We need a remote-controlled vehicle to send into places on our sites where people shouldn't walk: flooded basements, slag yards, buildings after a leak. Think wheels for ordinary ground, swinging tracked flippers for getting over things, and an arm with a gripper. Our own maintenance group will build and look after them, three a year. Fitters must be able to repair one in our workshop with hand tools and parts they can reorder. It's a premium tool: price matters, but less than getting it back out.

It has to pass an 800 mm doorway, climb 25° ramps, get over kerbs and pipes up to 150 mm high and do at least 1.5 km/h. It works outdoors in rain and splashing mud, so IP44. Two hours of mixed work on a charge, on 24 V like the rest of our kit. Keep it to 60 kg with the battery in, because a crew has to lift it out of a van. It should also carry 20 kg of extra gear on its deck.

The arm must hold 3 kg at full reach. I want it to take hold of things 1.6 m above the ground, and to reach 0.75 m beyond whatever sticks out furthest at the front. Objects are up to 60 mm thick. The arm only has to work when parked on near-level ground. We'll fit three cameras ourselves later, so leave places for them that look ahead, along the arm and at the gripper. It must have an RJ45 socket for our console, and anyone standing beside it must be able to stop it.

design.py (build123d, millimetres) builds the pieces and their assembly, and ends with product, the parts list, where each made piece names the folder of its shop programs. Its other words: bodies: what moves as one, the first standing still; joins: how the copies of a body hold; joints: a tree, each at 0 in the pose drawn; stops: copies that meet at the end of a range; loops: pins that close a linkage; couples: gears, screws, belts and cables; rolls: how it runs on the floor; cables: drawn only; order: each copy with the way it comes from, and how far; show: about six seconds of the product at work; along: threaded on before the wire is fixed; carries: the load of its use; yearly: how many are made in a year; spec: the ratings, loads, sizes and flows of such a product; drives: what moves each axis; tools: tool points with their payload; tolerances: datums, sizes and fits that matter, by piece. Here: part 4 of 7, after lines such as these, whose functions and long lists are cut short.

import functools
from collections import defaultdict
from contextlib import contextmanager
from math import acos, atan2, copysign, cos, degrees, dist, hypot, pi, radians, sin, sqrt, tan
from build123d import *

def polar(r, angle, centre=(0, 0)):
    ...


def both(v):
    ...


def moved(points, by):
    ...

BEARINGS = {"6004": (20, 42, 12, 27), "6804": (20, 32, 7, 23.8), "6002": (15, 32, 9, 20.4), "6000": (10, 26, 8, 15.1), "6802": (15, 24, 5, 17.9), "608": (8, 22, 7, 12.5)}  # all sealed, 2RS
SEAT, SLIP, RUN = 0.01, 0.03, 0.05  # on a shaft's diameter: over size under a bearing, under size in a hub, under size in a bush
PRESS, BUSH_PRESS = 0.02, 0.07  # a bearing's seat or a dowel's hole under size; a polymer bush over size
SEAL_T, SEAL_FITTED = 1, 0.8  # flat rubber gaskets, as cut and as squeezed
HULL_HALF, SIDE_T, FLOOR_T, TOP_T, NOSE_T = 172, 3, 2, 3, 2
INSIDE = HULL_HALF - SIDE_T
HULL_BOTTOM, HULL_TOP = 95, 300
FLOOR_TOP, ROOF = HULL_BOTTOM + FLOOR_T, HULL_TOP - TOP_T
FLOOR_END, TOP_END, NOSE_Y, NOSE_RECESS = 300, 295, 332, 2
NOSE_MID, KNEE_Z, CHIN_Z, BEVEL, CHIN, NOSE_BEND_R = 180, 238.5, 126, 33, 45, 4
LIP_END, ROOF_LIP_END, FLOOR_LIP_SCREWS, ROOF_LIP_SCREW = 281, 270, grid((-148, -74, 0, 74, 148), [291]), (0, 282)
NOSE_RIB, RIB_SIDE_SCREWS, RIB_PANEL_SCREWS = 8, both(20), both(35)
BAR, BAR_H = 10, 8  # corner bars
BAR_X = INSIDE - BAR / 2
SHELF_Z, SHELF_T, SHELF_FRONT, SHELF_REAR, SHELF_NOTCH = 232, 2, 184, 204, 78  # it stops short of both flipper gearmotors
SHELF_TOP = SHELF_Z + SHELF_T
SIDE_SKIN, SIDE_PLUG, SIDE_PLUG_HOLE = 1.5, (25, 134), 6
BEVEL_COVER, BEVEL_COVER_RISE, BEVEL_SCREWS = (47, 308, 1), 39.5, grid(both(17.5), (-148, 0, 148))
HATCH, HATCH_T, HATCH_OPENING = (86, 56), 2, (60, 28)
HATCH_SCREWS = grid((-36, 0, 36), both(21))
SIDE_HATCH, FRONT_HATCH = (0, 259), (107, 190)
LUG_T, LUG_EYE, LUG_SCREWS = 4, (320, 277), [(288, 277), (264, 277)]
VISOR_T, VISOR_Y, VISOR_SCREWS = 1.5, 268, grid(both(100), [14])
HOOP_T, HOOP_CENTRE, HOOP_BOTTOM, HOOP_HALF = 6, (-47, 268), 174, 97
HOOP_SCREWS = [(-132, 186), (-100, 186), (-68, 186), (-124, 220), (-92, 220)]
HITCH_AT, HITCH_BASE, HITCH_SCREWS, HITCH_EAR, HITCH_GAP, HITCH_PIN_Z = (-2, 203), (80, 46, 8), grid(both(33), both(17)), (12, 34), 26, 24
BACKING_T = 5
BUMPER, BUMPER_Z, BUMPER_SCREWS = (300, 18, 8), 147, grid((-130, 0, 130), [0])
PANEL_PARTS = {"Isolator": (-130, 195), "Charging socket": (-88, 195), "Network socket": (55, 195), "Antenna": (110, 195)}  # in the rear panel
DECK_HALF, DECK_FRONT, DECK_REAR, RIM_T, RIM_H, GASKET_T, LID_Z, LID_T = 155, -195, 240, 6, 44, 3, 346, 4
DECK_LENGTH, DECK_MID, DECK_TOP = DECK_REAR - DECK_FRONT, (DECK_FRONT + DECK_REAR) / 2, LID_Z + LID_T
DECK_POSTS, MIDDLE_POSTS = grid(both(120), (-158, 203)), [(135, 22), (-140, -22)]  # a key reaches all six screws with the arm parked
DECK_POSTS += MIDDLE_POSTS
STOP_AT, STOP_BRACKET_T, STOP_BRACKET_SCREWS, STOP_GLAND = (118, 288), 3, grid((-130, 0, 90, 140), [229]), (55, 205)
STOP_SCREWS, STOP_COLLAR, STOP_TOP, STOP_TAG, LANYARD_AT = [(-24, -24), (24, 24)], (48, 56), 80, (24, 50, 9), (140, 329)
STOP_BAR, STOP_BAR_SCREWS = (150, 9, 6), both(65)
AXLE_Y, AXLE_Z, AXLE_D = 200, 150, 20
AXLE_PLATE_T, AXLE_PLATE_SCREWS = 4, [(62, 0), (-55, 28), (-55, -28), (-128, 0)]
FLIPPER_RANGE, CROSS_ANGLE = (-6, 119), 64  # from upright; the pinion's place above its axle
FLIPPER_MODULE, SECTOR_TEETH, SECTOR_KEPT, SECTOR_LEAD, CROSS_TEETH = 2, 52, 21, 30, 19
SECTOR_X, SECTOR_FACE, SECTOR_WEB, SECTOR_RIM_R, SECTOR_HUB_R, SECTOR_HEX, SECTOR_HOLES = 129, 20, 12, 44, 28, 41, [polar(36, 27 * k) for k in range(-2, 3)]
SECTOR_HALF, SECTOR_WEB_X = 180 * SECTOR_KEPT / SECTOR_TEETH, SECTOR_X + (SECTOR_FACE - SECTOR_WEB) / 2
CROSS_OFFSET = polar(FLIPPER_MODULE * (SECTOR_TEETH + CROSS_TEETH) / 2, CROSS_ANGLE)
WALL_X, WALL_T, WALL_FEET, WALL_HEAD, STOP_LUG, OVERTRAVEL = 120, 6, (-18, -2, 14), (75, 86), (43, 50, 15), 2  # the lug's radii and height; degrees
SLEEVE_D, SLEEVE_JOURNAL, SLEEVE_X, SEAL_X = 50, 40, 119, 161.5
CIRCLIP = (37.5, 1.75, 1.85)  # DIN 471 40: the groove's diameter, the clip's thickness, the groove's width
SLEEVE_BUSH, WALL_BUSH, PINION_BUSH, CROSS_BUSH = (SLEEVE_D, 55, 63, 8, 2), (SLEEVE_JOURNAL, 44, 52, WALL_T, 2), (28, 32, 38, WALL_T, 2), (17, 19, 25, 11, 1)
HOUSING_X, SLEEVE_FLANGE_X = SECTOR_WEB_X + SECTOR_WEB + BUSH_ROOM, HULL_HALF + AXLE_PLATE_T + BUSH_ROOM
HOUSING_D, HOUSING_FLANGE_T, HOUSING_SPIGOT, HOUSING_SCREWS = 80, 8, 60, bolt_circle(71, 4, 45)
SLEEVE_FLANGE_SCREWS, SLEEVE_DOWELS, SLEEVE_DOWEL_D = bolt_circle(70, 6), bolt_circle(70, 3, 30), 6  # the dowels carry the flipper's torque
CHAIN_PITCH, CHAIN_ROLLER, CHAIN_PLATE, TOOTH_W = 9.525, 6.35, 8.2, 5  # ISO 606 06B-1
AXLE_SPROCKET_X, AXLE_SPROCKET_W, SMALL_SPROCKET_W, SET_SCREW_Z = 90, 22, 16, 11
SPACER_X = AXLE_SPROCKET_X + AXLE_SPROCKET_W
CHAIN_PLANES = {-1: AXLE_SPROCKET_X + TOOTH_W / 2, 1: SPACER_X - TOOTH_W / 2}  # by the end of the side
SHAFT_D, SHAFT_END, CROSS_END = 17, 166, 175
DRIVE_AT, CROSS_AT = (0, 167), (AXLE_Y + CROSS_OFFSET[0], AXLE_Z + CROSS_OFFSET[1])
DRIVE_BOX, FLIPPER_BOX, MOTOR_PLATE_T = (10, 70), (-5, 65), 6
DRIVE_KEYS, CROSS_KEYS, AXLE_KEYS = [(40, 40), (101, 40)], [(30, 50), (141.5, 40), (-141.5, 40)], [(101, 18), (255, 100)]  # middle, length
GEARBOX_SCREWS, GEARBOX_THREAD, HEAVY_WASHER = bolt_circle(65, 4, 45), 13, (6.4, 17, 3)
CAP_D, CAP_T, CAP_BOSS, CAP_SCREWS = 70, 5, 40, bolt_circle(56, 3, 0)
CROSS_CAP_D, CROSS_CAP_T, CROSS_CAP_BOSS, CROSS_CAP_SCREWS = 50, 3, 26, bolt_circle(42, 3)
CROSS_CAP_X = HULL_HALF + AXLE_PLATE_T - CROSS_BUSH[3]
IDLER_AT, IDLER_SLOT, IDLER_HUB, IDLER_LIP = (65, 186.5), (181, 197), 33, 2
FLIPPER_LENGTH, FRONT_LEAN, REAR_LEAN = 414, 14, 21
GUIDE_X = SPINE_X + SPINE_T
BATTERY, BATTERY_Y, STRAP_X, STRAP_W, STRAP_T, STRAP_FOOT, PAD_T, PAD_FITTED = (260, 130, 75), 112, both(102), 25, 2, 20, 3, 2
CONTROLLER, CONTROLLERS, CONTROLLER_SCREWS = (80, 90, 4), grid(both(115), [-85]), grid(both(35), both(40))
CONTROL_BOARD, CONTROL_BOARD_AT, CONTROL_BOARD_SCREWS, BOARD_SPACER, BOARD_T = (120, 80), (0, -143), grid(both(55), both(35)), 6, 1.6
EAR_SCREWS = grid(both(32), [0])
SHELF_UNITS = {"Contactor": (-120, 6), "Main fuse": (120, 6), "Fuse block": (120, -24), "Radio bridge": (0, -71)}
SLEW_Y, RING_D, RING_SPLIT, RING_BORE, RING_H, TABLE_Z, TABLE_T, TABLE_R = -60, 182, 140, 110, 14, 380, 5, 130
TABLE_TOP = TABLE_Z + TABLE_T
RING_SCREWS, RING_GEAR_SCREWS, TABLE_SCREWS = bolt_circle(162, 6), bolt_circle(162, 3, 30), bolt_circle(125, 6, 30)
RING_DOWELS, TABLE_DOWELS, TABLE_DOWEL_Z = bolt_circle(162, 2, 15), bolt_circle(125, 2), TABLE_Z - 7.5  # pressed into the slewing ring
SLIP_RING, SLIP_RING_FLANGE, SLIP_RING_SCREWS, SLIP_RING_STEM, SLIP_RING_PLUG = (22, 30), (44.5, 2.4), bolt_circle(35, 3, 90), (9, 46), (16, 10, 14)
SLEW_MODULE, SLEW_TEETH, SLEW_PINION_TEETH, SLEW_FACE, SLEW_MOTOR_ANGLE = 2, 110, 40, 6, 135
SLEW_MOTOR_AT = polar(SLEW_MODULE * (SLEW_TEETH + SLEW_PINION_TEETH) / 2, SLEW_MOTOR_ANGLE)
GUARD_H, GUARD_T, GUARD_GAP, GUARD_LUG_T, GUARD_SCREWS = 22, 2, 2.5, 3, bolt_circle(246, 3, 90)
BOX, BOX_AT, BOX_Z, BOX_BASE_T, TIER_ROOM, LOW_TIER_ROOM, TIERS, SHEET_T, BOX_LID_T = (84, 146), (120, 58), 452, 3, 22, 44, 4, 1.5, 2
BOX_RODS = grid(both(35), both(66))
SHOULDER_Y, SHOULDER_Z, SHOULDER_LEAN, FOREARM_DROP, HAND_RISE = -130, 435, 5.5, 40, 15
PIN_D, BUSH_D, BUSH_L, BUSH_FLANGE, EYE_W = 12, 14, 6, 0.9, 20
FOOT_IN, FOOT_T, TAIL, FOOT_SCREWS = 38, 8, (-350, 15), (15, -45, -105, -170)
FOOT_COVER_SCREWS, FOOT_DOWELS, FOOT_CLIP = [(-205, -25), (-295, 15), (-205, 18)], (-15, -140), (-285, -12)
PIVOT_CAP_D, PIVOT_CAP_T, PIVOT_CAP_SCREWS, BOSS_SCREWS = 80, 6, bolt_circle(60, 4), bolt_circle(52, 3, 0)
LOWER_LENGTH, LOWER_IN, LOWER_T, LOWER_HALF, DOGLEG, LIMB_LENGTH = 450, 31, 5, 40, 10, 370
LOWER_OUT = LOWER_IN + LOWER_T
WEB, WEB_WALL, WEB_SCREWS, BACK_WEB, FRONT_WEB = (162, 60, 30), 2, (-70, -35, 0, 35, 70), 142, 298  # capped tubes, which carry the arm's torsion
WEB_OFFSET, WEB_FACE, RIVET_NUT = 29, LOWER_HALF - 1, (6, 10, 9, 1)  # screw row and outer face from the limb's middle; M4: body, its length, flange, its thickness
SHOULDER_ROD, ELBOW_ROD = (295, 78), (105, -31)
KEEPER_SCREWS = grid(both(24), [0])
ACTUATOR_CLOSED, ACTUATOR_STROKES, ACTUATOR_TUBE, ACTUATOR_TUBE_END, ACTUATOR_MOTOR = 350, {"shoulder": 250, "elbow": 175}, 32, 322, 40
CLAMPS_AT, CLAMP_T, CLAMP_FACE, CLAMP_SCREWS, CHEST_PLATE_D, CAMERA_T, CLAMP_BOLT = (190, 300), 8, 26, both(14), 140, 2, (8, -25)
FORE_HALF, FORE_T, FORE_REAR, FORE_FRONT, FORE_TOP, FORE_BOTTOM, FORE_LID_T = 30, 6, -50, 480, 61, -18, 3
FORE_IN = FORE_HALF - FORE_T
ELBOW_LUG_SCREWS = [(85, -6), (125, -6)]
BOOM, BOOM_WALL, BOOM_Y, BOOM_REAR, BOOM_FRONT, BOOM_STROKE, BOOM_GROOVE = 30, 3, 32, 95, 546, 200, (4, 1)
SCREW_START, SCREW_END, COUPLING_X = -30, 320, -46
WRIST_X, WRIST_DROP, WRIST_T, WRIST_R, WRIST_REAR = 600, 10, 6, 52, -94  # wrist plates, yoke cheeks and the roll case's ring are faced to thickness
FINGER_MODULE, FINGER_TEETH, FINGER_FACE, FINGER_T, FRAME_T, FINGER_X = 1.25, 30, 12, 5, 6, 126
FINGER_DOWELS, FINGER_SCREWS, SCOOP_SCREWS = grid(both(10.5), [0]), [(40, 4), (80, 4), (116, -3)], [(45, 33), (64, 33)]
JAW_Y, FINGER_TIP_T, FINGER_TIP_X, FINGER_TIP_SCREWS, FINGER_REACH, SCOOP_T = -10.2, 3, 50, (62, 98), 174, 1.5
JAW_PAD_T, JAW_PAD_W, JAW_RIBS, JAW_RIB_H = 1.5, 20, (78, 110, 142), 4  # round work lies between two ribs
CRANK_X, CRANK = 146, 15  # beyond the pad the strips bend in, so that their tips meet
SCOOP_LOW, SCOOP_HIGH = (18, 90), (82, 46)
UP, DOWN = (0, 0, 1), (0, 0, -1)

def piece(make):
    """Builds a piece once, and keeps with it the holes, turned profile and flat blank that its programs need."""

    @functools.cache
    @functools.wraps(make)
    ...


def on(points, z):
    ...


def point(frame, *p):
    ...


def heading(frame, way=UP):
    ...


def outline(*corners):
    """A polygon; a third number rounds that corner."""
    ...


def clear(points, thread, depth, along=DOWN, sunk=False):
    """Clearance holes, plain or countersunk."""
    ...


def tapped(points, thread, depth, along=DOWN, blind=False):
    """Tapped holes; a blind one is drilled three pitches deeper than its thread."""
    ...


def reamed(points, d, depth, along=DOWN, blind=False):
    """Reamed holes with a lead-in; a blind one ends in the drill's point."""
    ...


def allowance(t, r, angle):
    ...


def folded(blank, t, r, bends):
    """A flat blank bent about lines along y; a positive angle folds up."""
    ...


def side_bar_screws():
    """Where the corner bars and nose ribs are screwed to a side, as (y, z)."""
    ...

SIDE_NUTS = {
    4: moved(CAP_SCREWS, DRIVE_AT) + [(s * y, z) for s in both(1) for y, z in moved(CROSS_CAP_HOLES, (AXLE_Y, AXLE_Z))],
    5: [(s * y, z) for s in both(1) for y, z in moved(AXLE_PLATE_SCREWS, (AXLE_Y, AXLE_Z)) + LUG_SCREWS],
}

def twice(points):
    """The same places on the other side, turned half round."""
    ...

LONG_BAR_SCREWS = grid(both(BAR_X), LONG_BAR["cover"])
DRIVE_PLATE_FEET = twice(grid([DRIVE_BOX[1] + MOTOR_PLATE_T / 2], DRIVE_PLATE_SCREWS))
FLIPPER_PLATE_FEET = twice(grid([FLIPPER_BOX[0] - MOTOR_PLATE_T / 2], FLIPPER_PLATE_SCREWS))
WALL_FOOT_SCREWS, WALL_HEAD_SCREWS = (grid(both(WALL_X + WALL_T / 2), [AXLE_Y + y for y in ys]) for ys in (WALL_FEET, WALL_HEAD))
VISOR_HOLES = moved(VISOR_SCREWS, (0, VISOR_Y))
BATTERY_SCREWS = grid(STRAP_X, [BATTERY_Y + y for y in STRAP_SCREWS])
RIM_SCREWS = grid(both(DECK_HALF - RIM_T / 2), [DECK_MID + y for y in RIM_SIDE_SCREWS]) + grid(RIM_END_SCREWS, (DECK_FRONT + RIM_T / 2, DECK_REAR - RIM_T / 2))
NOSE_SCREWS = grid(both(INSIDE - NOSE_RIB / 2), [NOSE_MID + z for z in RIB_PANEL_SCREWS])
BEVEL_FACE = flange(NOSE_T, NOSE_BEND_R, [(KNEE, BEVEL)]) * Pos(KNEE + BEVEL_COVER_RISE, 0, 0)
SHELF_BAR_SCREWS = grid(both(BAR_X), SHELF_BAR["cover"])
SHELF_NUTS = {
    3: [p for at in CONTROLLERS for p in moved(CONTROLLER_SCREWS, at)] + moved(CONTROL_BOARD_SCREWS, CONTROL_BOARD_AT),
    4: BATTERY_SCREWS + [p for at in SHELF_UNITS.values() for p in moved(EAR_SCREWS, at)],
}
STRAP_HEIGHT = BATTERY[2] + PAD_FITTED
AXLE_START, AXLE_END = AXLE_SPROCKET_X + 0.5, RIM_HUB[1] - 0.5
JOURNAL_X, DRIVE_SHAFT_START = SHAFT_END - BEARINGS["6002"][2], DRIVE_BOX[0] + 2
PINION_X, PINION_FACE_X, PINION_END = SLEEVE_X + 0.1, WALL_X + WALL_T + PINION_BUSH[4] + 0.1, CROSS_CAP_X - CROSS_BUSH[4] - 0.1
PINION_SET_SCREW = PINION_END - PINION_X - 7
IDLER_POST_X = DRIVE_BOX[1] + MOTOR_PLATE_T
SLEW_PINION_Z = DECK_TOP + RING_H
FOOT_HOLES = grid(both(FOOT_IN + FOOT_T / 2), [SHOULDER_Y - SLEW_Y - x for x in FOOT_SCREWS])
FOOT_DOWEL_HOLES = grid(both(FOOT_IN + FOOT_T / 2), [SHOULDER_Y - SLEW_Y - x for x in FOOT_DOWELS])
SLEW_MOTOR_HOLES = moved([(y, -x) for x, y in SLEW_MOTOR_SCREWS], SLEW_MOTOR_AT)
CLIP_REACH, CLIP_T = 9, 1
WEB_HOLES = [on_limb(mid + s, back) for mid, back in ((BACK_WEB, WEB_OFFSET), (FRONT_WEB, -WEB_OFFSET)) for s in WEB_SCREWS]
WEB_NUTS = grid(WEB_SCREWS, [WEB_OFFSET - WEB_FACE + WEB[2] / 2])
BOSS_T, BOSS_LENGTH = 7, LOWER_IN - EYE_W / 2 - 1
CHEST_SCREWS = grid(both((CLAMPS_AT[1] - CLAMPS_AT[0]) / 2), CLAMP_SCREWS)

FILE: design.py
UPPER_FINGER = [(26, 17), (84, 17, 20), (138, -3, 4), (138, JAW_Y), (26, JAW_Y)]
LOWER_FINGER = [(26, 17), (35, 40, 4), (76, 40, 10), (124, 26, 6), (128, JAW_Y), (26, JAW_Y)]
CORE_WINDOW = [(36, 10, 4), (86, 10, 4), (90, 5, 4), (116, 5, 4), (116, 19, 4), (92, 27, 4), (39, 27, 4)]  # between the lower finger's cheeks


def finger_cheek(shape, screws):
    with BuildPart() as cheek:
        with BuildSketch():
            add(outline((-16, JAW_Y, 13), (-16, 17, 13), *shape[:-1]))
        extrude(amount=FINGER_T)
        clear(on([(0, 0)], FINGER_T), 6, FINGER_T)
        reamed(on(FINGER_DOWELS, FINGER_T), 4 - PRESS, FINGER_T)
        clear(on(screws, FINGER_T), 3, FINGER_T)
    return cheek.part


def finger_core(shape, screws, window=()):
    with BuildPart() as core:
        extrude(outline(*shape), FINGER_FACE)
        if window:
            extrude(outline(*window), FINGER_FACE, mode=Mode.SUBTRACT)
        tapped(on(screws, FINGER_FACE), 3, FINGER_FACE)
        tapped([(x, JAW_Y, FINGER_FACE / 2) for x in FINGER_TIP_SCREWS], 3, 7, (0, 1, 0), blind=True)
    return core.part


@piece
def make_upper_cheek():
    return finger_cheek(UPPER_FINGER, FINGER_SCREWS)


@piece
def make_lower_cheek():
    return finger_cheek(LOWER_FINGER, FINGER_SCREWS + SCOOP_SCREWS)


@piece
def make_upper_core():
    return finger_core(UPPER_FINGER, FINGER_SCREWS)


@piece
def make_lower_core():
    return finger_core(LOWER_FINGER, FINGER_SCREWS + SCOOP_SCREWS, CORE_WINDOW)


JAW_SCREWS = [(x - FINGER_TIP_X, 0) for x in FINGER_TIP_SCREWS]
CRANK_BEND = CRANK_X - FINGER_TIP_X
NAIL_BEND = FINGER_REACH - FINGER_TIP_X - 2 * FINGER_TIP_T - 2


@piece
def make_jaw_pad():
    """Seen from the side; its back is y = 0."""
    ribs = [(x - FINGER_TIP_X + dx, JAW_PAD_T + JAW_RIB_H * top) for x in JAW_RIBS for dx, top in ((-4, 0), (-2, 1), (2, 1), (4, 0))]
    with BuildPart() as pad:
        extrude(outline((ribs[0][0], 0), *ribs, (ribs[-1][0], 0)), JAW_PAD_W)
    return pad.part


@piece
def make_finger_tip():
    """A strip whose jaw face is z = 0; it is cranked in, and its end is turned up into a nail."""
    t = FINGER_TIP_T
    half = [(-1, 11, 2), (CRANK_BEND - 5, 11), (CRANK_BEND + 12, 6), (NAIL_BEND + allowance(t, t + 1, 90) + 9, 6, 2)]
    with BuildSketch() as blank:
        add(outline(*half, *[(c[0], -c[1], *c[2:]) for c in reversed(half)]))
    with BuildPart() as tip:
        add(folded(blank.sketch, t, t + 1, [(CRANK_BEND, -CRANK), (NAIL_BEND, 90)]))
        clear(on(JAW_SCREWS, 0), 3, t, UP, sunk=True)
    return tip.part


SCOOP_ANGLE = degrees(atan2(SCOOP_HIGH[1] - SCOOP_LOW[1], SCOOP_HIGH[0] - SCOOP_LOW[0]))


def on_scoop(point):
    """From the lower finger to the scoop's side: how far from its web, and how far along it."""
    x, y = polar(dist(point[:2], SCOOP_LOW), degrees(atan2(point[1] - SCOOP_LOW[1], point[0] - SCOOP_LOW[0])) - SCOOP_ANGLE)
    return (-y, x)


@piece
def make_scoop():
    """A guard under the lower finger: its web and its right side."""
    t = r = SCOOP_T
    half, length = FINGER_FACE / 2 + FINGER_T, dist(SCOOP_LOW, SCOOP_HIGH)
    bent = half - r + allowance(t, r, 90)
    side = [(bent + on_scoop(p)[0] - r - t, on_scoop(p)[1], p[2]) for p in [(2, 62, 8), (4, 44, 8), (-14, 30, 5), (-8, 17, 5), (70, 25, 4)]]
    with BuildSketch() as blank:
        add(outline((bent + 2, 0), *side, (bent + 2, length), (0.3 - half, length), (0.3 - half, 0)))
    with BuildPart() as scoop:
        add(folded(blank.sketch, t, r, [(half - r, 90)]))
        clear([(half + t, on_scoop(p)[1], on_scoop(p)[0]) for p in SCOOP_SCREWS], 3, t, (-1, 0, 0))
    return scoop.part


@piece
def make_scoop_cheek():
    with BuildPart() as cheek:
        extrude(outline((*SCOOP_LOW, 1), (38, 52, 4), (38, 25, 4), (70, 25, 4), (*SCOOP_HIGH, 1)), SCOOP_T)
        clear(on(SCOOP_SCREWS, SCOOP_T), 3, SCOOP_T)
    return cheek.part


# ================================================================ putting it together
PLACES, BODIES, JOINS, ORDER, STANDARD = defaultdict(list), defaultdict(list), [], [], {}
BENCHES = [ORDER]
FLIP = Rot(180, 0, 0)
OUT_OF_HULL = (0, 0, 400)


def coming(frame, way, travel, then):
    if then:
        return {"path": [[travel * v for v in heading(frame, way)], list(then)]}
    return {"from": heading(frame, way), "travel": travel}


def fit(name, body, *places, way=UP, travel=600, then=None, along=False, in_place=None, join=()):
    """Adds copies to a body and to the order of assembly. They come from "way", in their own frame, or along with the step before."""
    copies = []
    for place in places:
        PLACES[name].append(place)
        copies.append(copy := f"{name}-{len(PLACES[name])}")
        BODIES[body].append(copy)
        JOINS.extend([copy, other, how] for other, how in join)
        steps, step = BENCHES[-1], {"in_place": in_place} if in_place else coming(place, way, travel, then)
        if along or len(copies) > 1 and all(steps[-1].get(k) == v for k, v in step.items()):
            steps[-1]["put"].append(copy)
        else:
            steps.append({"put": [copy], **(step if steps else {})})
    return copies[-1]


@contextmanager
def bench(name, frame, way=UP, travel=900, then=None):
    """What is built aside and then put in as one."""
    BENCHES.append([])
    yield
    ORDER.append({"group": name, "steps": BENCHES.pop()})
    BENCHES[-1].append({"put": ["@" + name], **(coming(frame, way, travel, then) if BENCHES[-1] else {})})


def at(frame, points, z, flipped=False):
    return [frame * Pos(x, y, z) * (FLIP if flipped else Location()) for x, y in points]


def outside(frame, points, z):
    """On both sides of a link, facing out."""
    return at(frame, points, z) + at(frame, points, -z, True)


def facing(frame, p, way):
    return frame * Plane(p, z_dir=way).location


def across(frame, x, y=0):
    return frame * Pos(x, y, 0) * Rot(0, 90, 0)


def screws(kind, d, length, body, places, **how):
    name = f"{kind} screw M{d}x{length}"
    STANDARD[name] = {"bought": {"Cap": "ISO4762", "Button": "ISO7380", "Sunk": "ISO10642", "Set": "ISO4026", "Hex": "ISO4017"}[kind] + f" M{d}x{length}", "finish": "stainless steel"}
    return fit(name, body, *places, **{"travel": length + 6, **how})


def clinch_nuts(d, body, sheet, places):
    fit(f"Clinch nut M{d}", body, *places, travel=10, join=[(sheet, "press")])


def hatch(frame):
    fit("Hatch gasket", "hull", frame)
    fit("Hatch", "hull", frame * Pos(0, 0, SEAL_FITTED))
    screws("Button", 3, 8, "hull", at(frame, HATCH_SCREWS, SEAL_FITTED + HATCH_T))


def bearing(name, place, housing, shaft, **how):
    """housing, shaft: the body, and the copy that the ring is pressed in or on, if it is there yet."""
    outer = fit(f"Bearing {name} outer ring", housing[0], place, join=[(c, "press") for c in housing[1:]], **how)
    inner = fit(f"Bearing {name} inner ring", shaft[0], place, along=True, join=[(c, "press") for c in shaft[1:]])
    return outer, inner


def meshing(teeth, phase, toward, other):
    """How far a gear that lies in that direction is turned to mesh."""
    return toward + 180 - (0.5 - (toward - phase) * teeth / 360) * 360 / other


JOINTS, COUPLES, DRIVES = [], [], []


def joint(name, parent, frame, way=UP, body=None, kind="hinge", **more):
    JOINTS.append({"name": name, "type": kind, "on": parent, "moves": body or name, "at": point(frame, 0, 0, 0), "axis": heading(frame, way), **more})


def drive(name, by, rated, peak, speed, brake=False):
    """The peak is what the driver's current limit is set to. Where there is no brake, a self-locking worm or screw holds the axis."""
    DRIVES.append({"joint": name, "by": list(by), "rated": rated, "peak": peak, "speed": speed, "brake": brake})


# ---------------------------------------------------------------- hull and drive train; a side's frame has x along the hull, y up and z outward
WORLD = Location()
SIDES = {"left": Plane.YZ.location, "right": Rot(0, 0, 180) * Plane.YZ.location}
CORNERS = {"front left": ("left", -1), "rear left": ("left", 1), "front right": ("right", 1), "rear right": ("right", -1)}
AXLES = {corner: SIDES[side] * Pos(end * AXLE_Y, AXLE_Z, 0) for corner, (side, end) in CORNERS.items()}
LEANS = {corner: FRONT_LEAN if "front" in corner else REAR_LEAN for corner in CORNERS}
FLIPPERS = {corner: AXLES[corner] * Rot(0, 0, 90 - end * LEANS[corner]) for corner, (_, end) in CORNERS.items()}
FRONT_DOWN = {"front left flipper": 85}  # the controller lets shoulder and boom reach out only over lowered front flippers, which keep it from tipping
FLIPPERS_DOWN = {**FRONT_DOWN, "rear left flipper": 78}  # raised, they stand in the way of the arm's foot
KEYS_UP = Rot(0, 0, 90)
LONG_BAR_HOLES, NOSE_RIB_HOLES, SHELF_BAR_HOLES = side_bar_screws()
WHEELS, SPROCKETS, GEARS, MOTORS = {}, {}, {}, {}

fit("Floor", "hull", Pos(0, 0, HULL_BOTTOM))
for side in SIDES.values():
    fit("Long bar", "hull", side * Pos(0, FLOOR_TOP + BAR_H / 2, BAR_X), way=(0, 1, 0))
screws("Button", 4, 12, "hull", at(WORLD, LONG_BAR_SCREWS, HULL_BOTTOM, True))
for name, side in SIDES.items():
    with bench(f"{name} side", side):
        sheet = fit("Hull side", "hull", side * Pos(0, 0, INSIDE))
        for d, places in SIDE_NUTS.items():
            clinch_nuts(d, "hull", sheet, at(side, places, INSIDE, True))
        fit("Blanking plug", "hull", side * Pos(*SIDE_PLUG, HULL_HALF), join=[(sheet, "press")])
        fit("Nose rib", "hull", side * Pos(0, 0, INSIDE - NOSE_RIB), way=DOWN)
        fit("Nose rib", "hull", side * Pos(0, 0, INSIDE) * Rot(0, 180, 0))
        screws("Sunk", 4, 12, "hull", at(side, NOSE_RIB_HOLES, HULL_HALF))
    screws("Sunk", 4, 12, "hull", at(side, [p for p in LONG_BAR_HOLES if p[1] < AXLE_Z], HULL_HALF))


def cross_shaft(corner):
    """The cross shaft's frame as seen from that corner: in mesh with the sector, and with its keys nearly downward."""
    (side, end), pitch = CORNERS[corner], 360 / CROSS_TEETH
    turn = meshing(SECTOR_TEETH, 90 + end * (SECTOR_LEAD - LEANS[corner]), 90 + end * (CROSS_ANGLE - 90), CROSS_TEETH)
    return SIDES[side] * Pos(end * CROSS_AT[0], CROSS_AT[1], 0) * Rot(0, 0, turn - pitch * round((turn + 90) / pitch))


for corner, (_, end) in CORNERS.items():
    flipper, wheel, sleeve, axle = f"{corner} flipper", f"{corner} wheel", FLIPPERS[corner], AXLES[corner] * KEYS_UP
    plate = AXLES[corner] * Rot(0, 0, 90 - 90 * end)
    with bench(f"{corner} cartridge", plate):
        housing = fit("Sleeve housing", "hull", plate * Pos(0, 0, HOUSING_X))
        fit("Axle plate" if end > 0 else "Mirrored axle plate", "hull", plate * Pos(0, 0, HULL_HALF))
        screws("Sunk", 4, 12, "hull", at(plate, HOUSING_SCREWS, HULL_HALF + AXLE_PLATE_T))
        fit("Sleeve bush", "hull", plate * Pos(0, 0, HULL_HALF + AXLE_PLATE_T), plate * Pos(0, 0, HOUSING_X) * FLIP, join=[(housing, "press")])
        with bench(f"{corner} sleeve", plate):
            tube = fit("Flipper sleeve", flipper, sleeve * Pos(0, 0, SLEEVE_X))
            fit("Sleeve dowel", flipper, *at(sleeve, SLEEVE_DOWELS, SLEEVE_FLANGE_X + 0.4), join=[(tube, "press")])
            fit("Sleeve O-ring", flipper, sleeve * Pos(0, 0, SEAL_X), way=DOWN)
            _, inner = bearing("6804", axle * Pos(0, 0, SLEEVE_X), (flipper, tube), (wheel,), way=DOWN)
            shaft = fit("Axle", wheel, axle * Pos(0, 0, AXLE_START), join=[(inner, "press")])
            bearing("6004", axle * Pos(0, 0, GUIDE_X - BEARINGS["6004"][2]), (flipper, tube), (wheel, shaft))
            fit("Axle spacer", wheel, axle * Pos(0, 0, SPACER_X), way=DOWN)
            for middle, length in AXLE_KEYS:
                fit(f"Key 6x6x{length}", wheel, axle * Pos(0, 0, middle), way=(1, 0, 0))
    screws("Button", 5, 10, "hull", at(plate, AXLE_PLATE_SCREWS, HULL_HALF + AXLE_PLATE_T))
    inside = dict(travel=65, then=OUT_OF_HULL)
    GEARS[flipper] = fit("Flipper sector", flipper, sleeve * Pos(0, 0, SECTOR_X) * Rot(0, 0, end * SECTOR_LEAD), way=DOWN, **inside)
    fit("Circlip", flipper, sleeve * Pos(0, 0, SECTOR_WEB_X - CIRCLIP[1]), way=DOWN, **inside)
    shaft = f"{corner.split()[0]} cross shaft"
    with bench(f"{corner} wall", plate, DOWN, **inside):
        wall = fit("Inner wall" if end > 0 else "Mirrored inner wall", "hull", AXLES[corner] * Pos(0, 0, WALL_X))
        fit("Wall bush", "hull", AXLES[corner] * Pos(0, 0, WALL_X + WALL_T), join=[(wall, "press")])
        fit("Pinion bush", "hull", cross_shaft(corner) * Pos(0, 0, WALL_X + WALL_T), join=[(wall, "press")])
        GEARS[shaft, flipper] = fit("Flipper pinion", shaft, cross_shaft(corner) * Pos(0, 0, PINION_X))
    place, way = (axle * Pos(0, 0, SPACER_X) * FLIP, UP) if end > 0 else (axle * Pos(0, 0, AXLE_SPROCKET_X), DOWN)
    SPROCKETS[wheel] = fit("Axle sprocket", wheel, place, way=way, **inside)
    fit("Wide washer M8", wheel, axle * Pos(0, 0, AXLE_SPROCKET_X) * FLIP, **inside)
    screws("Button", 8, 16, wheel, at(axle, [(0, 0)], AXLE_SPROCKET_X - 2, True))
screws("Button", 4, 12, "hull", at(WORLD, twice(WALL_FOOT_SCREWS), HULL_BOTTOM, True))


def small_sprocket(name, body, place, way):
    copy = fit(name, body, place, way=way)
    screws("Set", 4, 5, body, [facing(place, (0, (SHAFT_D - SLIP) / 2 + 5, SET_SCREW_Z), (0, 1, 0))])
    return copy


def chain_idler(corner):
    (side, end), body, width = CORNERS[corner], f"{corner} idler", BEARINGS["6000"][2]
    axis = SIDES[side] * Pos(end * IDLER_AT[0], IDLER_AT[1], 0)
    middle = axis * Pos(0, 0, CHAIN_PLANES[end])
    with bench(body, axis):
        SPROCKETS[body] = fit("Chain idler", body, middle)
        _, inner = bearing("6000", middle * Pos(0, 0, -width / 2), (body, SPROCKETS[body]), ("hull",))
        fit("Long idler post" if end > 0 else "Short idler post", "hull", axis * Pos(0, 0, IDLER_POST_X), way=DOWN, join=[(inner, "press")])
        fit("Washer M6", "hull", middle * Pos(0, 0, width / 2))
        screws("Button", 6, 10, "hull", [middle * Pos(0, 0, width / 2 + 1.6)])
    fit("Heavy washer M6", "hull", axis * Pos(0, 0, DRIVE_BOX[1]) * FLIP)
    screws("Cap", 6, 20, "hull", [axis * Pos(0, 0, DRIVE_BOX[1] - HEAVY_WASHER[2]) * FLIP])
    joint(body, "hull", middle, UP if side == "left" else DOWN)


for name, side in SIDES.items():
    body, centre = f"{name} drive shaft", side * Pos(*DRIVE_AT, 0)
    shaft = centre * KEYS_UP
    with bench(f"{name} drive", WORLD):
        MOTORS[body] = fit("Drive gearmotor", "hull", centre * Pos(0, 0, DRIVE_BOX[0])), fit("Drive gearmotor output", body, shaft * Pos(0, 0, DRIVE_BOX[0]), along=True)
        fit("Drive plate", "hull", side * Pos(0, 0, DRIVE_BOX[1]))
        screws("Cap", 6, 16, "hull", at(centre, GEARBOX_SCREWS, DRIVE_BOX[1] + MOTOR_PLATE_T))
        for end in ("front", "rear"):
            chain_idler(f"{end} {name}")
        with bench(body, shaft):
            rod = fit("Drive shaft", body, shaft * Pos(0, 0, DRIVE_SHAFT_START))
            fit("Key 5x5x40", body, *[shaft * Pos(0, 0, middle) for middle, _ in DRIVE_KEYS], way=(1, 0, 0))
            SPROCKETS[body, -1] = small_sprocket("Drive sprocket", body, shaft * Pos(0, 0, AXLE_SPROCKET_X + TOOTH_W) * FLIP, DOWN)
            SPROCKETS[body, 1] = small_sprocket("Drive sprocket", body, shaft * Pos(0, 0, SPACER_X - TOOTH_W), UP)
            outer, _ = bearing("6002", shaft * Pos(0, 0, JOURNAL_X), ("hull",), (body, rod))
    fit("Bearing cap", "hull", centre * Pos(0, 0, JOURNAL_X), join=[(outer, "press")])
    screws("Button", 4, 10, "hull", at(centre, CAP_SCREWS, HULL_HALF + CAP_T))
screws("Button", 4, 12, "hull", at(WORLD, DRIVE_PLATE_FEET, HULL_BOTTOM, True))

for name, near, far in (("rear", "rear left", "rear right"), ("front", "front right", "front left")):
    body, side, shaft = f"{name} cross shaft", SIDES[CORNERS[near][0]], cross_shaft(near)
    centre = side * Pos(*CROSS_AT, 0)
    with bench(f"{name} flipper drive", WORLD):
        MOTORS[body] = fit("Flipper gearmotor", "hull", centre * Pos(0, 0, FLIPPER_BOX[0])), fit("Flipper gearmotor output", body, shaft * Pos(0, 0, FLIPPER_BOX[0]), along=True)
        fit("Flipper motor plate", "hull", side * Pos(0, 0, FLIPPER_BOX[0] - MOTOR_PLATE_T), way=DOWN)
        screws("Cap", 6, 16, "hull", at(centre, GEARBOX_SCREWS, FLIPPER_BOX[0] - MOTOR_PLATE_T, True))
    with bench(body, shaft):
        fit("Cross shaft", body, shaft)
        for middle, length in CROSS_KEYS:
            fit(f"Key 5x5x{length}", body, shaft * Pos(0, 0, middle), way=(1, 0, 0))
    for corner in (near, far):
        screws("Set", 4, 5, body, [facing(cross_shaft(corner), (-(SHAFT_D - SLIP) / 2 - 5, 0, PINION_X + PINION_SET_SCREW), (-1, 0, 0))])
        cap = AXLES[corner] * Rot(0, 0, 90 + CORNERS[corner][1] * (CROSS_ANGLE - 90)) * Pos(hypot(*CROSS_OFFSET), 0, CROSS_CAP_X)
        with bench(f"{corner} cap", cap):
            cup = fit("Cross shaft cap", "hull", cap)
            fit("Cross shaft bush", "hull", cap * FLIP, join=[(cup, "press")])
        screws("Button", 4, 12, "hull", at(cap, CROSS_CAP_SCREWS, CROSS_BUSH[3] + CROSS_CAP_T))
screws("Button", 4, 12, "hull", at(WORLD, FLIPPER_PLATE_FEET, HULL_BOTTOM, True))

CHAINS = {corner: fit("Drive chain", "hull", AXLES[corner] * Pos(0, 0, CHAIN_PLANES[end]) * Rot(0, 90 + 90 * end, 0), in_place="wound") for corner, (_, end) in CORNERS.items()}

# ---------------------------------------------------------------- shelf, electrics, deck and panels
for side in SIDES.values():
    fit("Shelf bar", "hull", side * Pos(0, SHELF_Z - BAR_H / 2, BAR_X), way=(0, 1, 0))
    screws("Cap", 4, 12, "hull", at(side, SHELF_BAR_HOLES, HULL_HALF))
with bench("shelf", WORLD):
    sheet = fit("Shelf", "hull", Pos(0, 0, SHELF_Z))
    for d, places in SHELF_NUTS.items():
        clinch_nuts(d, "hull", sheet, at(WORLD, places, SHELF_Z, True))
screws("Button", 4, 12, "hull", at(WORLD, SHELF_BAR_SCREWS + DRIVE_PLATE_FEET, SHELF_TOP))
fit("Battery", "hull", Pos(0, BATTERY_Y, SHELF_TOP))
for x in STRAP_X:
    pad = fit("Battery pad", "hull", Pos(x, BATTERY_Y, SHELF_TOP + BATTERY[2]) * Rot(0, 0, 90))
    fit("Battery strap", "hull", Pos(x, BATTERY_Y, SHELF_TOP + STRAP_HEIGHT) * Rot(0, 0, 90), join=[(pad, "glue")])
screws("Button", 4, 6, "hull", at(WORLD, BATTERY_SCREWS, SHELF_TOP + STRAP_T))
fit("Motor controller", "hull", *at(WORLD, CONTROLLERS, SHELF_TOP))
screws("Button", 3, 8, "hull", at(WORLD, [p for c in CONTROLLERS for p in moved(CONTROLLER_SCREWS, c)], SHELF_TOP + CONTROLLER[2]))
for name, place in SHELF_UNITS.items():
    fit(name, "hull", Pos(*place, SHELF_TOP))
    screws("Button", 4, 8, "hull", at(WORLD, moved(EAR_SCREWS, place), SHELF_TOP + 3))
fit("Board spacer", "hull", *at(WORLD, moved(CONTROL_BOARD_SCREWS, CONTROL_BOARD_AT), SHELF_TOP))
fit("Control board", "hull", Pos(*CONTROL_BOARD_AT, SHELF_TOP + BOARD_SPACER))
screws("Button", 3, 12, "hull", at(WORLD, moved(CONTROL_BOARD_SCREWS, CONTROL_BOARD_AT), SHELF_TOP + BOARD_SPACER + BOARD_T))

for side in SIDES.values():
    fit("Long bar", "hull", side * Pos(0, ROOF - BAR_H / 2, BAR_X), way=(0, 1, 0))
    screws("Sunk", 4, 12, "hull", at(side, [p for p in LONG_BAR_HOLES if p[1] > AXLE_Z], HULL_HALF))
    hatch(side * Pos(*SIDE_HATCH, HULL_HALF))
    for end in both(1):
        fit("Lifting lug", "hull", side * Pos(end * LUG_EYE[0], LUG_EYE[1], HULL_HALF) * Rot(0, 0, 90 - 90 * end))
        screws("Button", 5, 10, "hull", at(side, [(end * y, z) for y, z in LUG_SCREWS], HULL_HALF + LUG_T))
with bench("deck", WORLD):
    fit("Top plate", "hull", Pos(0, 0, ROOF))
    for turn, name, reach in ((90, "Rim side", DECK_HALF), (270, "Rim side", DECK_HALF), (0, "Rim end", DECK_LENGTH / 2), (180, "Rim end", DECK_LENGTH / 2)):
        fit(name, "hull", Pos(0, DECK_MID, HULL_TOP) * Rot(0, 0, turn) * Plane.XZ.offset(reach - RIM_T).location, way=(0, 1, 0))
    screws("Button", 3, 10, "hull", at(WORLD, RIM_SCREWS, ROOF, True))
    fit("Deck post", "hull", *at(WORLD, DECK_POSTS, HULL_TOP))
    screws("Button", 6, 14, "hull", at(WORLD, DECK_POSTS, ROOF, True))
screws("Sunk", 4, 12, "hull", at(WORLD, LONG_BAR_SCREWS, HULL_TOP))
screws("Sunk", 4, 12, "hull", at(WORLD, FLIPPER_PLATE_FEET, HULL_TOP))

FRONT = Plane.XZ.offset(NOSE_Y).location  # x to the left, y up, z forward
FRONT_PANEL = Plane((0, -NOSE_Y, NOSE_MID), x_dir=UP, z_dir=(0, 1, 0)).location
ABOUT = Rot(0, 0, 180)


def nose(name, end):
    sheet = fit(name, "hull", end * FRONT_PANEL)
    clinch_nuts(4, "hull", sheet, at(end * ABOUT, FLOOR_LIP_SCREWS, FLOOR_TOP + NOSE_T))
    clinch_nuts(4, "hull", sheet, at(end * ABOUT, [ROOF_LIP_SCREW], ROOF - NOSE_T, True))
    clinch_nuts(3, "hull", sheet, at(end * ABOUT, VISOR_HOLES, ROOF - NOSE_T, True))
    return sheet


with bench("front panel", FRONT):
    sheet = nose("Front panel", WORLD)
    clinch_nuts(3, "hull", sheet, at(FRONT, moved(HATCH_SCREWS, FRONT_HATCH), -NOSE_T, True))
    clinch_nuts(3, "hull", sheet, at(FRONT_PANEL * BEVEL_FACE, BEVEL_SCREWS, NOSE_T))
    fit("Bevel cover", "hull", FRONT_PANEL * BEVEL_FACE * FLIP)
    screws("Button", 3, 6, "hull", at(FRONT_PANEL * BEVEL_FACE, BEVEL_SCREWS, -BEVEL_COVER[2], True))
    fit("Hoop backing", "hull", FRONT * Pos(0, 0, -NOSE_T - BACKING_T), way=DOWN)
    fit("Hoop", "hull", FRONT)
    screws("Button", 5, 16, "hull", at(FRONT, HOOP_SCREWS, HOOP_T))
    with bench("hitch", FRONT):
        hitch = fit("Hitch", "hull", FRONT * Pos(*HITCH_AT, HOOP_T))
        fit("Hitch pin", "hull", facing(FRONT, (HITCH_AT[0] - 25, HITCH_AT[1], HOOP_T + HITCH_PIN_Z), (1, 0, 0)), join=[(hitch, "press")])
    screws("Cap", 5, 25, "hull", at(FRONT, moved(HITCH_SCREWS, HITCH_AT), HOOP_T + HITCH_BASE[2]))
    fit("Bumper", "hull", FRONT * Pos(0, BUMPER_Z, 0))
    screws("Sunk", 4, 16, "hull", at(FRONT, moved(BUMPER_SCREWS, (0, BUMPER_Z)), BUMPER[2]))
    fit("Stop nut M4", "hull", *at(FRONT, moved(BUMPER_SCREWS, (0, BUMPER_Z)), -NOSE_T, True))
    hatch(FRONT * Pos(*FRONT_HATCH, 0))
with bench("rear panel", ABOUT * FRONT):
    nose("Rear panel", ABOUT)
    for name, place in PANEL_PARTS.items():
        fit(name, "hull", ABOUT * FRONT * Pos(*place, 0))
    fit("Lock nut M20", "hull", *at(ABOUT * FRONT, PANEL_PARTS.values(), -NOSE_T, True))
for end in (WORLD, ABOUT):
    screws("Button", 4, 10, "hull", at(end * FRONT, NOSE_SCREWS, 0))
    screws("Button", 4, 8, "hull", at(end, FLOOR_LIP_SCREWS, HULL_BOTTOM, True))
    screws("Sunk", 4, 12, "hull", at(end, WALL_HEAD_SCREWS + [ROOF_LIP_SCREW], HULL_TOP))
    fit("Visor", "hull", end * Pos(0, VISOR_Y, HULL_TOP))
    screws("Button", 3, 10, "hull", at(end, VISOR_HOLES, HULL_TOP + VISOR_T))

fit("Lid gasket", "hull", Pos(0, DECK_MID, HULL_TOP + RIM_H))
with bench("lid", WORLD):
    sheet = fit("Deck lid", "hull", Pos(0, 0, LID_Z))
    clinch_nuts(5, "hull", sheet, at(WORLD, moved(RING_SCREWS, (0, SLEW_Y)), LID_Z, True))
    fit("Cable gland", "hull", Pos(*STOP_GLAND, DECK_TOP))
    fit("Lock nut M12", "hull", Pos(*STOP_GLAND, LID_Z) * FLIP)
    capsule = Pos(0, SLEW_Y, DECK_TOP)
    fit("Slip ring", "hull", capsule)
    fit("Slip ring rotor", "turntable", capsule, along=True)
    screws("Button", 4, 6, "hull", at(capsule, SLIP_RING_SCREWS, SLIP_RING_FLANGE[1]))
    fit("Slip ring plug", "hull", capsule * Pos(0, 0, -SLIP_RING[1]) * FLIP)
screws("Cap", 6, 16, "hull", at(WORLD, DECK_POSTS, DECK_TOP))
STOP = Pos(*STOP_AT, DECK_TOP + STOP_BRACKET_T)
with bench("emergency stop", WORLD):
    fit("Stop bracket", "hull", Pos(0, 0, DECK_TOP))
    fit("Stop box", "hull", STOP)
    fit("Stop box lid", "hull", STOP, along=True)
    fit("Stop collar", "hull", STOP, along=True)
    fit("Stop button", "hull", STOP, along=True)
    fit("Stop key", "hull", STOP, along=True)
    screws("Button", 4, 12, "hull", at(STOP, STOP_SCREWS, -STOP_BRACKET_T, True))
fit("Stop bracket bar", "hull", Pos(*moved(STOP_BRACKET_SCREWS, (STOP_BAR_SCREWS[1], 0))[0], DECK_TOP + STOP_BRACKET_T))
screws("Button", 4, 12, "hull", at(WORLD, STOP_BRACKET_SCREWS[:2], DECK_TOP + STOP_BRACKET_T + STOP_BAR[2]))
screws("Button", 4, 8, "hull", at(WORLD, STOP_BRACKET_SCREWS[2:], DECK_TOP + STOP_BRACKET_T))

# ---------------------------------------------------------------- turntable, foot and box
TURN = Pos(0, SLEW_Y, 0)
FOOT = Plane((0, SHOULDER_Y, SHOULDER_Z), x_dir=(0, -1, 0), z_dir=(-1, 0, 0)).location
LOWER = FOOT * Rot(0, 0, 90 + SHOULDER_LEAN)
FORE = LOWER * Pos(LOWER_LENGTH, 0, 0) * Rot(0, 0, -90 - SHOULDER_LEAN - FOREARM_DROP)
WRIST = FORE * Pos(WRIST_X, BOOM_Y - WRIST_DROP, 0)
HAND = WRIST * Rot(0, 0, FOREARM_DROP + HAND_RISE)

with bench("slewing ring", WORLD):  # it is bedded on the lid in non-setting sealant, which closes the dowels' seats
    outer = fit("Slewing ring outer", "hull", TURN * Pos(0, 0, DECK_TOP))
    inner = fit("Slewing ring inner", "turntable", TURN * Pos(0, 0, DECK_TOP), along=True)
    fit("Dowel 4x24", "hull", *at(TURN, RING_DOWELS, LID_Z), join=[(outer, "press")])
    fit("Dowel 4x12", "turntable", *at(TURN, TABLE_DOWELS, TABLE_DOWEL_Z), join=[(inner, "press")])
screws("Sunk", 5, 20, "hull", at(TURN, RING_SCREWS, SLEW_PINION_Z))
slew_gear = fit("Slew gear", "hull", TURN * Pos(0, 0, SLEW_PINION_Z))
screws("Sunk", 5, 16, "hull", at(TURN, RING_GEAR_SCREWS, SLEW_PINION_Z + SLEW_FACE))
SLEW_SHAFT_FRAME = TURN * Pos(*SLEW_MOTOR_AT, 0) * Rot(0, 0, meshing(SLEW_TEETH, 0, SLEW_MOTOR_ANGLE, SLEW_PINION_TEETH))
RIBBED = TURN * Pos(*BOX_AT, 0)
with bench("table", WORLD):
    plate = fit("Table", "turntable", TURN * Pos(0, 0, TABLE_Z))
    fit("Dowel 4x12", "turntable", *at(TURN, FOOT_DOWEL_HOLES, TABLE_Z + 0.5), join=[(plate, "press")])
    fit("Table gland", "turntable", TURN * Pos(0, 0, TABLE_TOP))  # its seal grips the slip ring's stem and turns it
    fit("Lock nut M20", "turntable", TURN * Pos(0, 0, TABLE_Z) * FLIP)
    fit("Foot plate", "turntable", FOOT * Pos(0, 0, FOOT_IN), way=(0, 1, 0))
    fit("Left foot plate", "turntable", FOOT * Pos(0, 0, -FOOT_IN - FOOT_T), way=(0, 1, 0))
    CLIP = FOOT * Pos(*FOOT_CLIP, FOOT_IN + FOOT_T) * Rot(0, 0, -14)
    fit("Cable clip", "turntable", CLIP)
    screws("Button", 4, 8, "turntable", [CLIP * Pos(0, 0, CLIP_T)])
    fit("Foot cover", "turntable", FOOT * Pos(0, 0, -FOOT_IN - FOOT_T - 2), way=DOWN)
    screws("Button", 4, 10, "turntable", at(FOOT, FOOT_COVER_SCREWS, -FOOT_IN - FOOT_T - 2, True))
    fit("Box post", "turntable", *at(RIBBED, BOX_RODS, TABLE_TOP))
    screws("Sunk", 4, 14, "turntable", at(TURN, FOOT_HOLES + moved(BOX_RODS, BOX_AT), TABLE_Z, True))
    motor = fit("Slew gearmotor", "turntable", TURN * Pos(*SLEW_MOTOR_AT, TABLE_TOP) * Rot(0, 0, -90)), fit("Slew gearmotor shaft", "slew pinion", SLEW_SHAFT_FRAME * Pos(0, 0, TABLE_TOP), along=True)
    screws("Sunk", 5, 12, "turntable", at(TURN, SLEW_MOTOR_HOLES, TABLE_Z, True))
    small = fit("Slew pinion", "slew pinion", SLEW_SHAFT_FRAME * Pos(0, 0, SLEW_PINION_Z), way=DOWN)
    fit("Wide washer M6", "slew pinion", SLEW_SHAFT_FRAME * Pos(0, 0, SLEW_PINION_Z) * FLIP)
    screws("Button", 6, 10, "slew pinion", at(SLEW_SHAFT_FRAME, [(0, 0)], SLEW_PINION_Z - 1.6, True))
    fit("Gear guard", "turntable", TURN * Pos(0, 0, TABLE_Z - GUARD_H), way=DOWN)
    screws("Button", 3, 8, "turntable", at(TURN, GUARD_SCREWS, TABLE_Z - GUARD_LUG_T, True))
screws("Sunk", 5, 14, "turntable", at(TURN, TABLE_SCREWS, TABLE_TOP))
joint("turntable", "hull", TURN * Pos(0, 0, DECK_TOP + RING_H / 2), range=[-170, 170], after=FLIPPERS_DOWN)
joint("slew pinion", "turntable", SLEW_SHAFT_FRAME * Pos(0, 0, TABLE_TOP))
COUPLES.append({"follows": "slew pinion", "drive": "turntable", "ratio": SLEW_TEETH / SLEW_PINION_TEETH, "between": [small, slew_gear]})
drive("turntable", motor, 31, 50, 19)  # 12 Nm at 9 rpm, gears 110:40 at 95 %; a knock, or a hand on the dead arm, slips the clutch at 60 Nm


# ---------------------------------------------------------------- lower arm and actuators
def aimed(start, frame, end):
    """The frame of an actuator that stands on start, in the foot, and reaches end, on a link; and its length."""
    x, y, _ = (FOOT.inverse() * frame * Pos(*end, 0)).position
    return FOOT * Pos(*start, 0) * Rot(0, 0, degrees(atan2(y - start[1], x - start[0]))), dist(start, (x, y))


def actuator(name, bought, frame, length):
    """Its own limit switches end its stroke where the joint's range ends."""
    pair = fit(bought, f"{name} actuator", frame, way=(1, 0, 0)), fit(f"{bought} rod", f"{name} rod", frame * Pos(length, 0, 0), along=True)
    joint(f"{name} actuator", "turntable", frame)
    joint(f"{name} rod", f"{name} actuator", frame * Pos(ACTUATOR_CLOSED - 50, 0, 0), (1, 0, 0), kind="slide", range=[round(ACTUATOR_CLOSED - length, 2), round(ACTUATOR_CLOSED + ACTUATOR_STROKES[name] - length, 2)])
    return pair


def eye_pin(body, frame, spacers, pin, half, way):
    fit(spacers, body, frame * Pos(0, 0, EYE_W / 2 + 0.1), way=way)
    fit(spacers, body, frame * FLIP * Pos(0, 0, EYE_W / 2 + 0.1), way=(way[0], -way[1], 0))
    fit(pin, body, frame * Pos(0, 0, -half))


def end_screws(body, frame, half):
    fit("Wide washer M5", body, *outside(frame, [(0, 0)], half))
    screws("Button", 5, 10, body, outside(frame, [(0, 0)], half + 1.2))


def pivot_caps(name, body, frame, half, recess=0):
    fit(name, body, *outside(frame, [(0, 0)], half))
    screws("Button", 4, 10 - recess, body, outside(frame, PIVOT_CAP_SCREWS, half + PIVOT_CAP_T - recess))
    screws("Button", 5, 12 - recess, body, outside(frame, [(0, 0)], half + PIVOT_CAP_T - recess - 1))


def lower_arm_side(s):
    half = LOWER if s > 0 else LOWER * FLIP
    with bench(f"lower arm side {s}", half):
        plate = fit("Lower arm plate" if s > 0 else "Left lower arm plate", "lower arm", LOWER * Pos(0, 0, LOWER_IN if s > 0 else -LOWER_OUT))
        fit("Pivot bush", "lower arm", half * Pos(0, 0, LOWER_OUT), join=[(plate, "press")])
        inward = half * Pos(0, 0, LOWER_IN) * FLIP
        boss = fit("Shoulder boss", "lower arm", inward)
        screws("Sunk", 4, 12, "lower arm", at(inward, BOSS_SCREWS, BOSS_T))
        fit("Pivot bush", "lower arm", inward * Pos(0, 0, BOSS_LENGTH), join=[(boss, "press")])


with bench("lower arm", WORLD):
    lower_arm_side(-1)
    for mid, turn in ((BACK_WEB, Location()), (FRONT_WEB, FLIP)):
        web = LOWER * Rot(0, 0, DOGLEG) * turn * Pos(mid, WEB_FACE - WEB[2] / 2, 0)
        with bench(f"arm web {mid}", LOWER):
            tube = fit("Arm web", "lower arm", web)
            fit("Web cap", "lower arm", *outside(across(web, 0), [(0, 0)], WEB[0] / 2), join=[(tube, "weld")])
            fit("Rivet nut M4", "lower arm", *outside(web, WEB_NUTS, WEB[1] / 2), travel=15, join=[(tube, "crimp")])
    lower_arm_side(1)
    screws("Button", 4, 16, "lower arm", outside(LOWER, WEB_HOLES, LOWER_OUT))
SHOULDER_ACTUATOR, SHOULDER_REACH = aimed(TAIL, LOWER, SHOULDER_ROD)
ELBOW_ACTUATOR, ELBOW_REACH = aimed((0, 0), FORE, ELBOW_ROD)
ELBOW_ACTUATOR *= FLIP
with bench("elbow actuator", ELBOW_ACTUATOR, (0, 1, 0)):
    elbow_drive = actuator("elbow", "Elbow actuator", ELBOW_ACTUATOR, ELBOW_REACH)
    for x in CLAMPS_AT:
        collar = across(ELBOW_ACTUATOR, x - CLAMP_T / 2)
        fit("Tube clamp", "elbow actuator", collar, join=[(elbow_drive[0], "clamp")])
        screws("Cap", 3, 16, "elbow actuator", [facing(collar, (*CLAMP_BOLT, CLAMP_T / 2), (1, 0, 0))])
    chest = ELBOW_ACTUATOR * Pos(sum(CLAMPS_AT) / 2, CLAMP_FACE, 0) * Rot(-90, 0, 0)
    fit("Chest camera plate", "elbow actuator", chest)
    screws("Button", 3, 8, "elbow actuator", at(chest, CHEST_SCREWS, CAMERA_T))
fit("Foot pin", "turntable", FOOT * Pos(0, 0, -FOOT_IN - FOOT_T))
pivot_caps("Shoulder cap", "turntable", FOOT, FOOT_IN + FOOT_T)
with bench("shoulder actuator", SHOULDER_ACTUATOR, (-1, 0, 0), 60, (0, 600, 0)):
    shoulder_drive = actuator("shoulder", "Actuator", SHOULDER_ACTUATOR, SHOULDER_REACH)
    fit("Actuator end ring", "shoulder actuator", across(SHOULDER_ACTUATOR, ACTUATOR_TUBE_END) * FLIP, along=True)
eye_pin("turntable", FOOT * Pos(*TAIL, 0), "Tail spacer", "Foot pin", FOOT_IN + FOOT_T, (-1, 0, 0))
end_screws("turntable", FOOT * Pos(*TAIL, 0), FOOT_IN + FOOT_T)
KEEPER = LOWER * Pos(*SHOULDER_ROD, 0) * Rot(0, 0, DOGLEG)
eye_pin("lower arm", KEEPER, "Arm spacer", "Arm pin", LOWER_OUT, (0, 1, 0))
fit("Pin keeper", "lower arm", *outside(KEEPER, [(0, 0)], LOWER_OUT))
screws("Button", 4, 8, "lower arm", outside(KEEPER, KEEPER_SCREWS, LOWER_OUT + 3))


# ---------------------------------------------------------------- forearm and boom
def forearm_side(s):
    half = FORE if s > 0 else FORE * FLIP
    with bench(f"forearm side {s}", half):
        plate = fit("Forearm plate" if s > 0 else "Left forearm plate", "forearm", FORE * Pos(0, 0, FORE_IN if s > 0 else -FORE_HALF))
        fit("Pivot bush", "forearm", half * Pos(0, 0, FORE_HALF), join=[(plate, "press")])
        fit("Elbow lug", "forearm", FORE * Pos(0, 0, FORE_HALF if s > 0 else -FORE_HALF - FORE_T), way=(0, 0, s))
        screws("Button", 5, 12, "forearm", at(FORE, ELBOW_LUG_SCREWS, s * (FORE_HALF + FORE_T), s < 0))


BOOM_AXIS = across(FORE, 0, BOOM_Y)
coupling_screw = lambda z: facing(BOOM_AXIS, (0, 9, COUPLING_X + z), (0, 1, 0))
